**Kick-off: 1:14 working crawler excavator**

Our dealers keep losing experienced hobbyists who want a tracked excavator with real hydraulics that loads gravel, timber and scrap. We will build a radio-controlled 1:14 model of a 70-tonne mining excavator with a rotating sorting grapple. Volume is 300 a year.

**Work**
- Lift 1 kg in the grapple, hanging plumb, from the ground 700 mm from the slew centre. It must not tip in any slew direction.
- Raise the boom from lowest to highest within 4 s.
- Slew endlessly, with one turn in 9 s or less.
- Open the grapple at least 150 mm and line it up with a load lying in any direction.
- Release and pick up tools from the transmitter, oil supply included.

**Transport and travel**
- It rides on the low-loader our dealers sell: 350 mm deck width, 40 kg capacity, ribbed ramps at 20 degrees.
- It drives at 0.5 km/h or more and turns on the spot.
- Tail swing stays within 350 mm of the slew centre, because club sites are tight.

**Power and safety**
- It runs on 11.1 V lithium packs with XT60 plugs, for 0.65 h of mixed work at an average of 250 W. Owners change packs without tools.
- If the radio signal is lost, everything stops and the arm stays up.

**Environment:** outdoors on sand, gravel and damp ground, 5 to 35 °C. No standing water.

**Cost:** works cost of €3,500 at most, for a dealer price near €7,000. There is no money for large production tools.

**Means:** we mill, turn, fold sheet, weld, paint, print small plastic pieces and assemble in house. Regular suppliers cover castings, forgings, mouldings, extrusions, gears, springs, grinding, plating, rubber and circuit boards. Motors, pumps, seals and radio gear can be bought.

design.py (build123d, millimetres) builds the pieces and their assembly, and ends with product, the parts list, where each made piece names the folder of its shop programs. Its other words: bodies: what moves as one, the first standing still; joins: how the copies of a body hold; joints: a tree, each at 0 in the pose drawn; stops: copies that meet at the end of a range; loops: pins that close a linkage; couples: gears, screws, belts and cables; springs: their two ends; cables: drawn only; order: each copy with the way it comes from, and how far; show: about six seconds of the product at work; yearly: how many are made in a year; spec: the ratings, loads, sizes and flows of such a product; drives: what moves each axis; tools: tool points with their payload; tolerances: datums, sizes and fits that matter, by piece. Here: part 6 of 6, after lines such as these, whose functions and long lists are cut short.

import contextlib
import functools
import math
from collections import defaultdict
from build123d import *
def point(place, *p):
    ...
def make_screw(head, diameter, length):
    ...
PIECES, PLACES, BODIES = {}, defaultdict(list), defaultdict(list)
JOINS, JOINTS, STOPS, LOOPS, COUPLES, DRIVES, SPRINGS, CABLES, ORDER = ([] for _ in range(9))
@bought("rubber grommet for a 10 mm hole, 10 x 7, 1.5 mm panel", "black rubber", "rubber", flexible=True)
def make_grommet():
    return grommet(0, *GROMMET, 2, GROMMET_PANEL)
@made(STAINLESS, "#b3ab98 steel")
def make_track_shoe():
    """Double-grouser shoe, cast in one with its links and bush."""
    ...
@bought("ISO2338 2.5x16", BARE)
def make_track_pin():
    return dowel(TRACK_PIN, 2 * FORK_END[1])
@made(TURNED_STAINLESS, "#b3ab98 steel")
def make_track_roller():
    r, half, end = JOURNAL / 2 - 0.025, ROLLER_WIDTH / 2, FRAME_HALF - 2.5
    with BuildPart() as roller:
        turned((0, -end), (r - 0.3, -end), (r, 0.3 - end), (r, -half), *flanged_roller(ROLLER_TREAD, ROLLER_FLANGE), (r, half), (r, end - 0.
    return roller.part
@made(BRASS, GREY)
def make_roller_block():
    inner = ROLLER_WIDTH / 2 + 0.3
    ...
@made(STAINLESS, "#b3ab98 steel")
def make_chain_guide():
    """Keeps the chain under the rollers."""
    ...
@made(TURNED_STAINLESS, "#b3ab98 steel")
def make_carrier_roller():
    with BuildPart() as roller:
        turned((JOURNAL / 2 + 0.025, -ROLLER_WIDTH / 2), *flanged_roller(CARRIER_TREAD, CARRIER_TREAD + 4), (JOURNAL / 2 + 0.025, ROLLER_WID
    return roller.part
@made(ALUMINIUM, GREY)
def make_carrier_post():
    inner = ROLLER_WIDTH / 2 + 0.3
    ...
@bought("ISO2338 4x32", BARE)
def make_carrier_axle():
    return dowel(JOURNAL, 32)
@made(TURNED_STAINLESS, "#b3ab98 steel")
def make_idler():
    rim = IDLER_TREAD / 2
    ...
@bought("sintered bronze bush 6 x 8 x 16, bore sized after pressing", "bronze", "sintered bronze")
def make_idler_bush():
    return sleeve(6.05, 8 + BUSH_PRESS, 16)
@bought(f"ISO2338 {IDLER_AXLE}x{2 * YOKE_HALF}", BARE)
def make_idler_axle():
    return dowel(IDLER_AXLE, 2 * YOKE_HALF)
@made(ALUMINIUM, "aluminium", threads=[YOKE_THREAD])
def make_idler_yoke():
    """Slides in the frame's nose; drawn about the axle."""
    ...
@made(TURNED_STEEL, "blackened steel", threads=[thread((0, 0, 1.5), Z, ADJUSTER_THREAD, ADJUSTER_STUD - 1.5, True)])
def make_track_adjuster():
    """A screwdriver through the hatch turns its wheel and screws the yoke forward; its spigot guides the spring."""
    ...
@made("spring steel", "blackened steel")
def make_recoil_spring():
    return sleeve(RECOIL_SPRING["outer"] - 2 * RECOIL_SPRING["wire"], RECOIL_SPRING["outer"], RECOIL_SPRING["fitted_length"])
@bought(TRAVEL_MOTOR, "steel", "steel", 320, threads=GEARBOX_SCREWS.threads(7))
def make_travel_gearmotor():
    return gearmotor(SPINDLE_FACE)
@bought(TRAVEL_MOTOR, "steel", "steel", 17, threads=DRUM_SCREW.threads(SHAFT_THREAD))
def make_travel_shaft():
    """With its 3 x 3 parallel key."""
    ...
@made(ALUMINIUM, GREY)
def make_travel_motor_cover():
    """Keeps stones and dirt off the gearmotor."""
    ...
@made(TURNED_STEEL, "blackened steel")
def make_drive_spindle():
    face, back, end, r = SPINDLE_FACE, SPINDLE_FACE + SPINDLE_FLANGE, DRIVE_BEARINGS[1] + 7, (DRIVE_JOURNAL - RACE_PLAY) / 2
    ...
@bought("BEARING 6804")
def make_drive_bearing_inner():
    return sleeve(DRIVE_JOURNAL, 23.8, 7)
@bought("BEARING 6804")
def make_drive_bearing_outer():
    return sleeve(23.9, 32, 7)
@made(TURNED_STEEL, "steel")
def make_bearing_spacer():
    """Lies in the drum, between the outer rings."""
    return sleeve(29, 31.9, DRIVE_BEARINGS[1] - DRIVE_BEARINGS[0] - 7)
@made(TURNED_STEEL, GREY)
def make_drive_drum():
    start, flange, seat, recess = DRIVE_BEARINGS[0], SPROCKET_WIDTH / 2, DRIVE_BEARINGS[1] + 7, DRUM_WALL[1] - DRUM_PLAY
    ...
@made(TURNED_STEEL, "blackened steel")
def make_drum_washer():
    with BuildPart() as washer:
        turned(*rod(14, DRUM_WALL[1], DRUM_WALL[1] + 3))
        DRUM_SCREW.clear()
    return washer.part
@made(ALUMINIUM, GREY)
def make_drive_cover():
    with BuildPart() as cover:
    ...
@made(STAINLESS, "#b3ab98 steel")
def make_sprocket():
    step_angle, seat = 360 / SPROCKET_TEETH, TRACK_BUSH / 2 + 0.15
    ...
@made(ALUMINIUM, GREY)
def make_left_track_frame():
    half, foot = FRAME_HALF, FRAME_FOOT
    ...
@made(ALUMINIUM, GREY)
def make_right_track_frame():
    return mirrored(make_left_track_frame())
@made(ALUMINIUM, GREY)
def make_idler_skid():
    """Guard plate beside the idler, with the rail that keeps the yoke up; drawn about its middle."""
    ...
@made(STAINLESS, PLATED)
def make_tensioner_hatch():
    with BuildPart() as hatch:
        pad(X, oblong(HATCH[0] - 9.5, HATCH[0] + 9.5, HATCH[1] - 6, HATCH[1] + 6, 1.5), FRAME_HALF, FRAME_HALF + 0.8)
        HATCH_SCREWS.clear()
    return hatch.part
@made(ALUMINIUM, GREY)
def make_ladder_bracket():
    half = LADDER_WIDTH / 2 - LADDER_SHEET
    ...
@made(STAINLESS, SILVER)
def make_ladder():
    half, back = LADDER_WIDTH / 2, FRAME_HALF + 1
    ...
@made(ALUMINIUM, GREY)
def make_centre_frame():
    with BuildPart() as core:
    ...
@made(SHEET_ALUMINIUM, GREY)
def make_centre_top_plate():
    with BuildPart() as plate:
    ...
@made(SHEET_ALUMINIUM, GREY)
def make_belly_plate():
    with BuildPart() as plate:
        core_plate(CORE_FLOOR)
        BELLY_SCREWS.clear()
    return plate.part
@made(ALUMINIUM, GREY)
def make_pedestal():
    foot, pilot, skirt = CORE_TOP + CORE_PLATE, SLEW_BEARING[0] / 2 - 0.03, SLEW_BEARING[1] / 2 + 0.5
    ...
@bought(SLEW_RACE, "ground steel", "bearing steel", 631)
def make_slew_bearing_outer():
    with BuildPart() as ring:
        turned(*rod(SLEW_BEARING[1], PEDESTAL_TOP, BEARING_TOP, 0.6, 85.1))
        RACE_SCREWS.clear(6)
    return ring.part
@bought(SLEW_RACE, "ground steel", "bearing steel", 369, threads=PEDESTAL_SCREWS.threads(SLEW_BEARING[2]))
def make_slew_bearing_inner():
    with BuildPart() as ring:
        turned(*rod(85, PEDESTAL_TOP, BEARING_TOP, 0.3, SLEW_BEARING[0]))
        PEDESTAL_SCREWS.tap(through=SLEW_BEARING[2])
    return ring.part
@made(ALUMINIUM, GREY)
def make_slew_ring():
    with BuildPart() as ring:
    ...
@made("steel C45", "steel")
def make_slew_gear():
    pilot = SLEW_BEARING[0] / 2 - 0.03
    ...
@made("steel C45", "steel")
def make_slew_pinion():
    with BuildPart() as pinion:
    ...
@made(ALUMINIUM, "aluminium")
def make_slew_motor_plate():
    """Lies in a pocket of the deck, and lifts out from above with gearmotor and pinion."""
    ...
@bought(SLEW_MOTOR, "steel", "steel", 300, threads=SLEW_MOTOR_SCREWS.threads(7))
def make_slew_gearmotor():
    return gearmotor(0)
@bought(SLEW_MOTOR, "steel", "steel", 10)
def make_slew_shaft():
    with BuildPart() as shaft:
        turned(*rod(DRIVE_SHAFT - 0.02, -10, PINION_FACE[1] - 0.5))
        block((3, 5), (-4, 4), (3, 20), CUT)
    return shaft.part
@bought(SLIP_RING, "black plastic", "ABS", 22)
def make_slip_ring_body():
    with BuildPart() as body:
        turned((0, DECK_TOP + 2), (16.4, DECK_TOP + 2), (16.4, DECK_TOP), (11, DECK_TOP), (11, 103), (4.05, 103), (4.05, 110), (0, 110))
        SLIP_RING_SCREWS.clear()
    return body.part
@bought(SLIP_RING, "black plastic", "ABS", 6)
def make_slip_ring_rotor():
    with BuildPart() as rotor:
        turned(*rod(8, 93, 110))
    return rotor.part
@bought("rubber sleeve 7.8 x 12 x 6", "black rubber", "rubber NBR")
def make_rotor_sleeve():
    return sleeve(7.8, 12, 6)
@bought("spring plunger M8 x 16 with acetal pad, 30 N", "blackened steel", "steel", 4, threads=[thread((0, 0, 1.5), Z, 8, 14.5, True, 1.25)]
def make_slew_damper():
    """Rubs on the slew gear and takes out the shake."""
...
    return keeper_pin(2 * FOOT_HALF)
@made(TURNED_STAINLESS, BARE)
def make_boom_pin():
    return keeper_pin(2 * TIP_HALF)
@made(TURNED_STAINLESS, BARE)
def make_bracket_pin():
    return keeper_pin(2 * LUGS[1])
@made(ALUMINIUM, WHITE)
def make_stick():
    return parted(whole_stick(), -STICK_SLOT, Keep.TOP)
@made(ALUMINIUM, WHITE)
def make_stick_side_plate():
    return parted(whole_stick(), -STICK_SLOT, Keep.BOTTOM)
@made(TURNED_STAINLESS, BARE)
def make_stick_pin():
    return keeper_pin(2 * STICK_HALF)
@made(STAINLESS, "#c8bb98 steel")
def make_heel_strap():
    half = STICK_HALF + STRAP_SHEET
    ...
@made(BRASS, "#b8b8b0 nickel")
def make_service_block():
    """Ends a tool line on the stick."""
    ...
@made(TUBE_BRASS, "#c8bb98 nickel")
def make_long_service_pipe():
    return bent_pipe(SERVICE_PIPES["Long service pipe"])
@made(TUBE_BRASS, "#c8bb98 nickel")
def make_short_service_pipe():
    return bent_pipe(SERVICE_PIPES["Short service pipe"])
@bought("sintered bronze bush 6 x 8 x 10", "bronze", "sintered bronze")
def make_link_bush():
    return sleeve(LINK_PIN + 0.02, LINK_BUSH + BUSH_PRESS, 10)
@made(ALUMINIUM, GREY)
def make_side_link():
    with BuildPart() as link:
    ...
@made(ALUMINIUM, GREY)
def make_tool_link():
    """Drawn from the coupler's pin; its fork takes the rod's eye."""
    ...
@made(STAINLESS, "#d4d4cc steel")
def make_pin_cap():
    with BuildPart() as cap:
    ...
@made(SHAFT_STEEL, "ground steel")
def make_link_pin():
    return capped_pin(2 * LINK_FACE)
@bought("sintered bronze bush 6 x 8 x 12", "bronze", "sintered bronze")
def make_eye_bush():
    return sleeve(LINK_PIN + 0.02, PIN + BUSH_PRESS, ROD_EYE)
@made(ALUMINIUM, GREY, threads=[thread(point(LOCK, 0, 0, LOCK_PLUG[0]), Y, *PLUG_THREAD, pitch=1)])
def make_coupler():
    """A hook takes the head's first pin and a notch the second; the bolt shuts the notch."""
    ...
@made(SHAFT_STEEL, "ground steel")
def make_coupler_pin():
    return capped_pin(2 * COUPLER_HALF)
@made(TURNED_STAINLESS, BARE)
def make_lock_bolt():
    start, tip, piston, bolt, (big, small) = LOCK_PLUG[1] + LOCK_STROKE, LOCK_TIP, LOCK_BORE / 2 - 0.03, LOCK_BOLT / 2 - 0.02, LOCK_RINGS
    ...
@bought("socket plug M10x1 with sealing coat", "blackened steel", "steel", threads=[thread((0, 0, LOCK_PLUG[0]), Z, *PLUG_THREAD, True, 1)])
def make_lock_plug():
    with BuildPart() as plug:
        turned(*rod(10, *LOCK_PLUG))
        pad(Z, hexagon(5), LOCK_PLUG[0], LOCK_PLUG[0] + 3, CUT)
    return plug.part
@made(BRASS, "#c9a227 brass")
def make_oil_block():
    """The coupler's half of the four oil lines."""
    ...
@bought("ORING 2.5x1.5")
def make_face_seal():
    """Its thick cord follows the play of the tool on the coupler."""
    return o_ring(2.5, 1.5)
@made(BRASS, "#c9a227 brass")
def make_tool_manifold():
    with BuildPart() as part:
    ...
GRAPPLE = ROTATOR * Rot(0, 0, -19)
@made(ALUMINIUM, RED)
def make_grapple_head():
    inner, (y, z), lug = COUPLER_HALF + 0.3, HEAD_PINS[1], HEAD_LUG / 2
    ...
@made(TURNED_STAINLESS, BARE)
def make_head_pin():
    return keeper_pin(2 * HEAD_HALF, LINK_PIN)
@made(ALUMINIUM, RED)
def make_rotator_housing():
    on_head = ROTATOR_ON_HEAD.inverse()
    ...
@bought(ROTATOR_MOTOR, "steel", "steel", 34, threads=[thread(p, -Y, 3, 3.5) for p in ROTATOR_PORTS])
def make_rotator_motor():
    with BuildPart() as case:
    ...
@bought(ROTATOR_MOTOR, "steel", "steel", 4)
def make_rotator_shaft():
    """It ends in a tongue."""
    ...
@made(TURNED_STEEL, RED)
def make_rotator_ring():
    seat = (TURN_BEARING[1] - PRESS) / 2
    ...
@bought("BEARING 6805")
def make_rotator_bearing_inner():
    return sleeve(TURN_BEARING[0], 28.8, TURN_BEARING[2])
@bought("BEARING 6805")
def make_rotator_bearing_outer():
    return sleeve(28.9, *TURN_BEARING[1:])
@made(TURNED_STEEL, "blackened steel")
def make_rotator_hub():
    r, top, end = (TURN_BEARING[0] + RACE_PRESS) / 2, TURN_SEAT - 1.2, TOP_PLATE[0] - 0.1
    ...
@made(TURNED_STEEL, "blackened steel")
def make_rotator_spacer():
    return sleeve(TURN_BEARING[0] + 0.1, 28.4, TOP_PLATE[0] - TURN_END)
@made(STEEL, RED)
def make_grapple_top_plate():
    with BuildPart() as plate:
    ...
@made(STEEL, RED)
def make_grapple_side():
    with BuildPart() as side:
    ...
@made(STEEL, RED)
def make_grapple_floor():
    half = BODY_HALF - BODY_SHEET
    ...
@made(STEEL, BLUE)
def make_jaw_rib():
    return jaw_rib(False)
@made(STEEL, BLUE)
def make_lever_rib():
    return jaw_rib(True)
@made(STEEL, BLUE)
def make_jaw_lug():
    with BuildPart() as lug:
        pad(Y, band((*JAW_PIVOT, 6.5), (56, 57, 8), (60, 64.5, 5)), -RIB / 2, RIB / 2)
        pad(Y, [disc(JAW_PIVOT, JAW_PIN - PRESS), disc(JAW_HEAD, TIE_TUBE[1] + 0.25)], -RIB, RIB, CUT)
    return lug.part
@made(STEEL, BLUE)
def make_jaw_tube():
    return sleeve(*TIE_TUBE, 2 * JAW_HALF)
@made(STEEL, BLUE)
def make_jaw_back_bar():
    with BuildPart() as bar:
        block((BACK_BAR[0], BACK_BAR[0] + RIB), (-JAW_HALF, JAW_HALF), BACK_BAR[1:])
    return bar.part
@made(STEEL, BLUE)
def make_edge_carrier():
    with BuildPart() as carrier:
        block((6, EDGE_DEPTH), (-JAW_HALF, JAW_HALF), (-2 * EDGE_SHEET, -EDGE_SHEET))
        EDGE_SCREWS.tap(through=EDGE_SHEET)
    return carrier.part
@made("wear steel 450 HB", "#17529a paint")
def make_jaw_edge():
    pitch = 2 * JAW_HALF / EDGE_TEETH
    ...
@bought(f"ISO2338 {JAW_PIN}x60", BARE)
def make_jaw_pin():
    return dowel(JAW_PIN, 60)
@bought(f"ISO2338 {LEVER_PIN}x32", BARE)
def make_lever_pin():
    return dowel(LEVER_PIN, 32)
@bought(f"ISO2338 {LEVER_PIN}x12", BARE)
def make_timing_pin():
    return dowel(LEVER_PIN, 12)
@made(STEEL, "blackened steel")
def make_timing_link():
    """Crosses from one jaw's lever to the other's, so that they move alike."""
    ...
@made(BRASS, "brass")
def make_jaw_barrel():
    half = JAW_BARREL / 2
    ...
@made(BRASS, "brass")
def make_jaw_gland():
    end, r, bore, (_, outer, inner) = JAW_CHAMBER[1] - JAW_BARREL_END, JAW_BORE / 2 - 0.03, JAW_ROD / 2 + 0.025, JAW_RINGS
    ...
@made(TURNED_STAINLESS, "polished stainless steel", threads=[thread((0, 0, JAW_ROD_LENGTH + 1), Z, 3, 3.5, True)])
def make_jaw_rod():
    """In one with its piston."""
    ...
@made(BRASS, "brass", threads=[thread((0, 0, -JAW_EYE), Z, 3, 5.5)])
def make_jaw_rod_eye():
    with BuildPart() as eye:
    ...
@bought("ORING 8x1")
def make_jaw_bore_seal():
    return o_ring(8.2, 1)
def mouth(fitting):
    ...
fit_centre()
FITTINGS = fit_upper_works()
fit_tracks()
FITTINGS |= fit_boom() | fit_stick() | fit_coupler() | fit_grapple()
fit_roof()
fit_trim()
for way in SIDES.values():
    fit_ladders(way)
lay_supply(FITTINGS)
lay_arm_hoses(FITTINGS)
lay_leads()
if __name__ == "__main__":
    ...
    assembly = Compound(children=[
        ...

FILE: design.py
        *[at * make_screw("Countersunk", 2.5, 5) for at in PLACES["Countersunk screw M2.5x5"]],  # Countersunk screw M2.5x5
        *[at * make_screw("Countersunk", 2.5, 10) for at in PLACES["Countersunk screw M2.5x10"]],  # Countersunk screw M2.5x10
        *[at * make_screw("Countersunk", 2.5, 12) for at in PLACES["Countersunk screw M2.5x12"]],  # Countersunk screw M2.5x12
        *[at * make_screw("Countersunk", 2.5, 14) for at in PLACES["Countersunk screw M2.5x14"]],  # Countersunk screw M2.5x14
        *[at * make_screw("Countersunk", 3, 8) for at in PLACES["Countersunk screw M3x8"]],  # Countersunk screw M3x8
        *[at * make_screw("Countersunk", 3, 10) for at in PLACES["Countersunk screw M3x10"]],  # Countersunk screw M3x10
        *[at * make_screw("Countersunk", 3, 16) for at in PLACES["Countersunk screw M3x16"]],  # Countersunk screw M3x16
        *[at * make_screw("Countersunk", 4, 10) for at in PLACES["Countersunk screw M4x10"]],  # Countersunk screw M4x10
        *[at * make_screw("Countersunk", 5, 12) for at in PLACES["Countersunk screw M5x12"]],  # Countersunk screw M5x12
        *[at * make_screw("Pan", 1.6, 3) for at in PLACES["Pan screw M1.6x3"]],  # Pan screw M1.6x3
        *[at * make_screw("Pan", 1.6, 4) for at in PLACES["Pan screw M1.6x4"]],  # Pan screw M1.6x4
        *[at * make_screw("Pan", 2, 4) for at in PLACES["Pan screw M2x4"]],  # Pan screw M2x4
        *[at * make_screw("Pan", 2, 5) for at in PLACES["Pan screw M2x5"]],  # Pan screw M2x5
        *[at * make_screw("Pan", 2.5, 6) for at in PLACES["Pan screw M2.5x6"]],  # Pan screw M2.5x6
        *[at * make_screw("Pan", 3, 6) for at in PLACES["Pan screw M3x6"]],  # Pan screw M3x6

        *[at * make_screw("Set", 2, 3) for at in PLACES["Set screw M2x3"]],  # Set screw M2x3
        *[at * make_screw("Set", 3, 4) for at in PLACES["Set screw M3x4"]],  # Set screw M3x4
    ])

product = {
    "name": "RC hydraulic excavator 1:14 with sorting grapple",
    "yearly": 300,
    "pieces": PIECES,
    "bodies": {"chassis": BODIES["chassis"], **BODIES},
    "joins": JOINS, "joints": JOINTS, "stops": STOPS, "loops": LOOPS, "couples": COUPLES, "drives": DRIVES, "springs": SPRINGS, "cables": CABLES, "order": ORDER,
    "tolerances": {"together": [["Boom", "Boom side plate"], ["Stick", "Stick side plate"]]},  # each pair's pin bores are reamed in line, with the halves screwed together
    "tools": [{"on": "Grapple floor-1", "at": tuple(point(GRAPPLE, 0, 0, 120)), "payload_kg": 1}],
    "spec": {"grams": 31000 + 2000, "volts": 11.1, "watts": 250, "run_hours": 0.65,
             "loads": [{"in": "Oil tank-1", "bar": 0.1}, *({"in": f"{kind} barrel-1", "bar": 10 * OIL_PRESSURE} for kind in (*CYLINDERS, "Jaw"))],
             "flows": [{"of": "oil", "bar": 10 * OIL_PRESSURE, "in": mouth(FITTINGS["pressure"]), "out": mouth(FITTINGS["boom valve"][0]), "open": {"boom valve": 45}, "shut": {"boom valve": 0}, "bore": 1}]},
    "show": [
        {"move": {"boom": 26, "stick": -50, "tilt": 76, "rotation": 19, "jaws": -14}, "seconds": 1.5},
        {"move": {"boom": 36, "stick": -52, "tilt": 68}, "seconds": 0.6},
        {"move": {"jaws": 35}, "seconds": 0.7},
        {"move": {"boom": 8, "stick": -50, "tilt": 94}, "seconds": 1},
        {"move": {"slew": -100, "rotation": 110, "stick": -80, "tilt": 112, "boom": 20}, "seconds": 1.6},
        {"move": {"jaws": -10}, "seconds": 0.6},
    ],
}
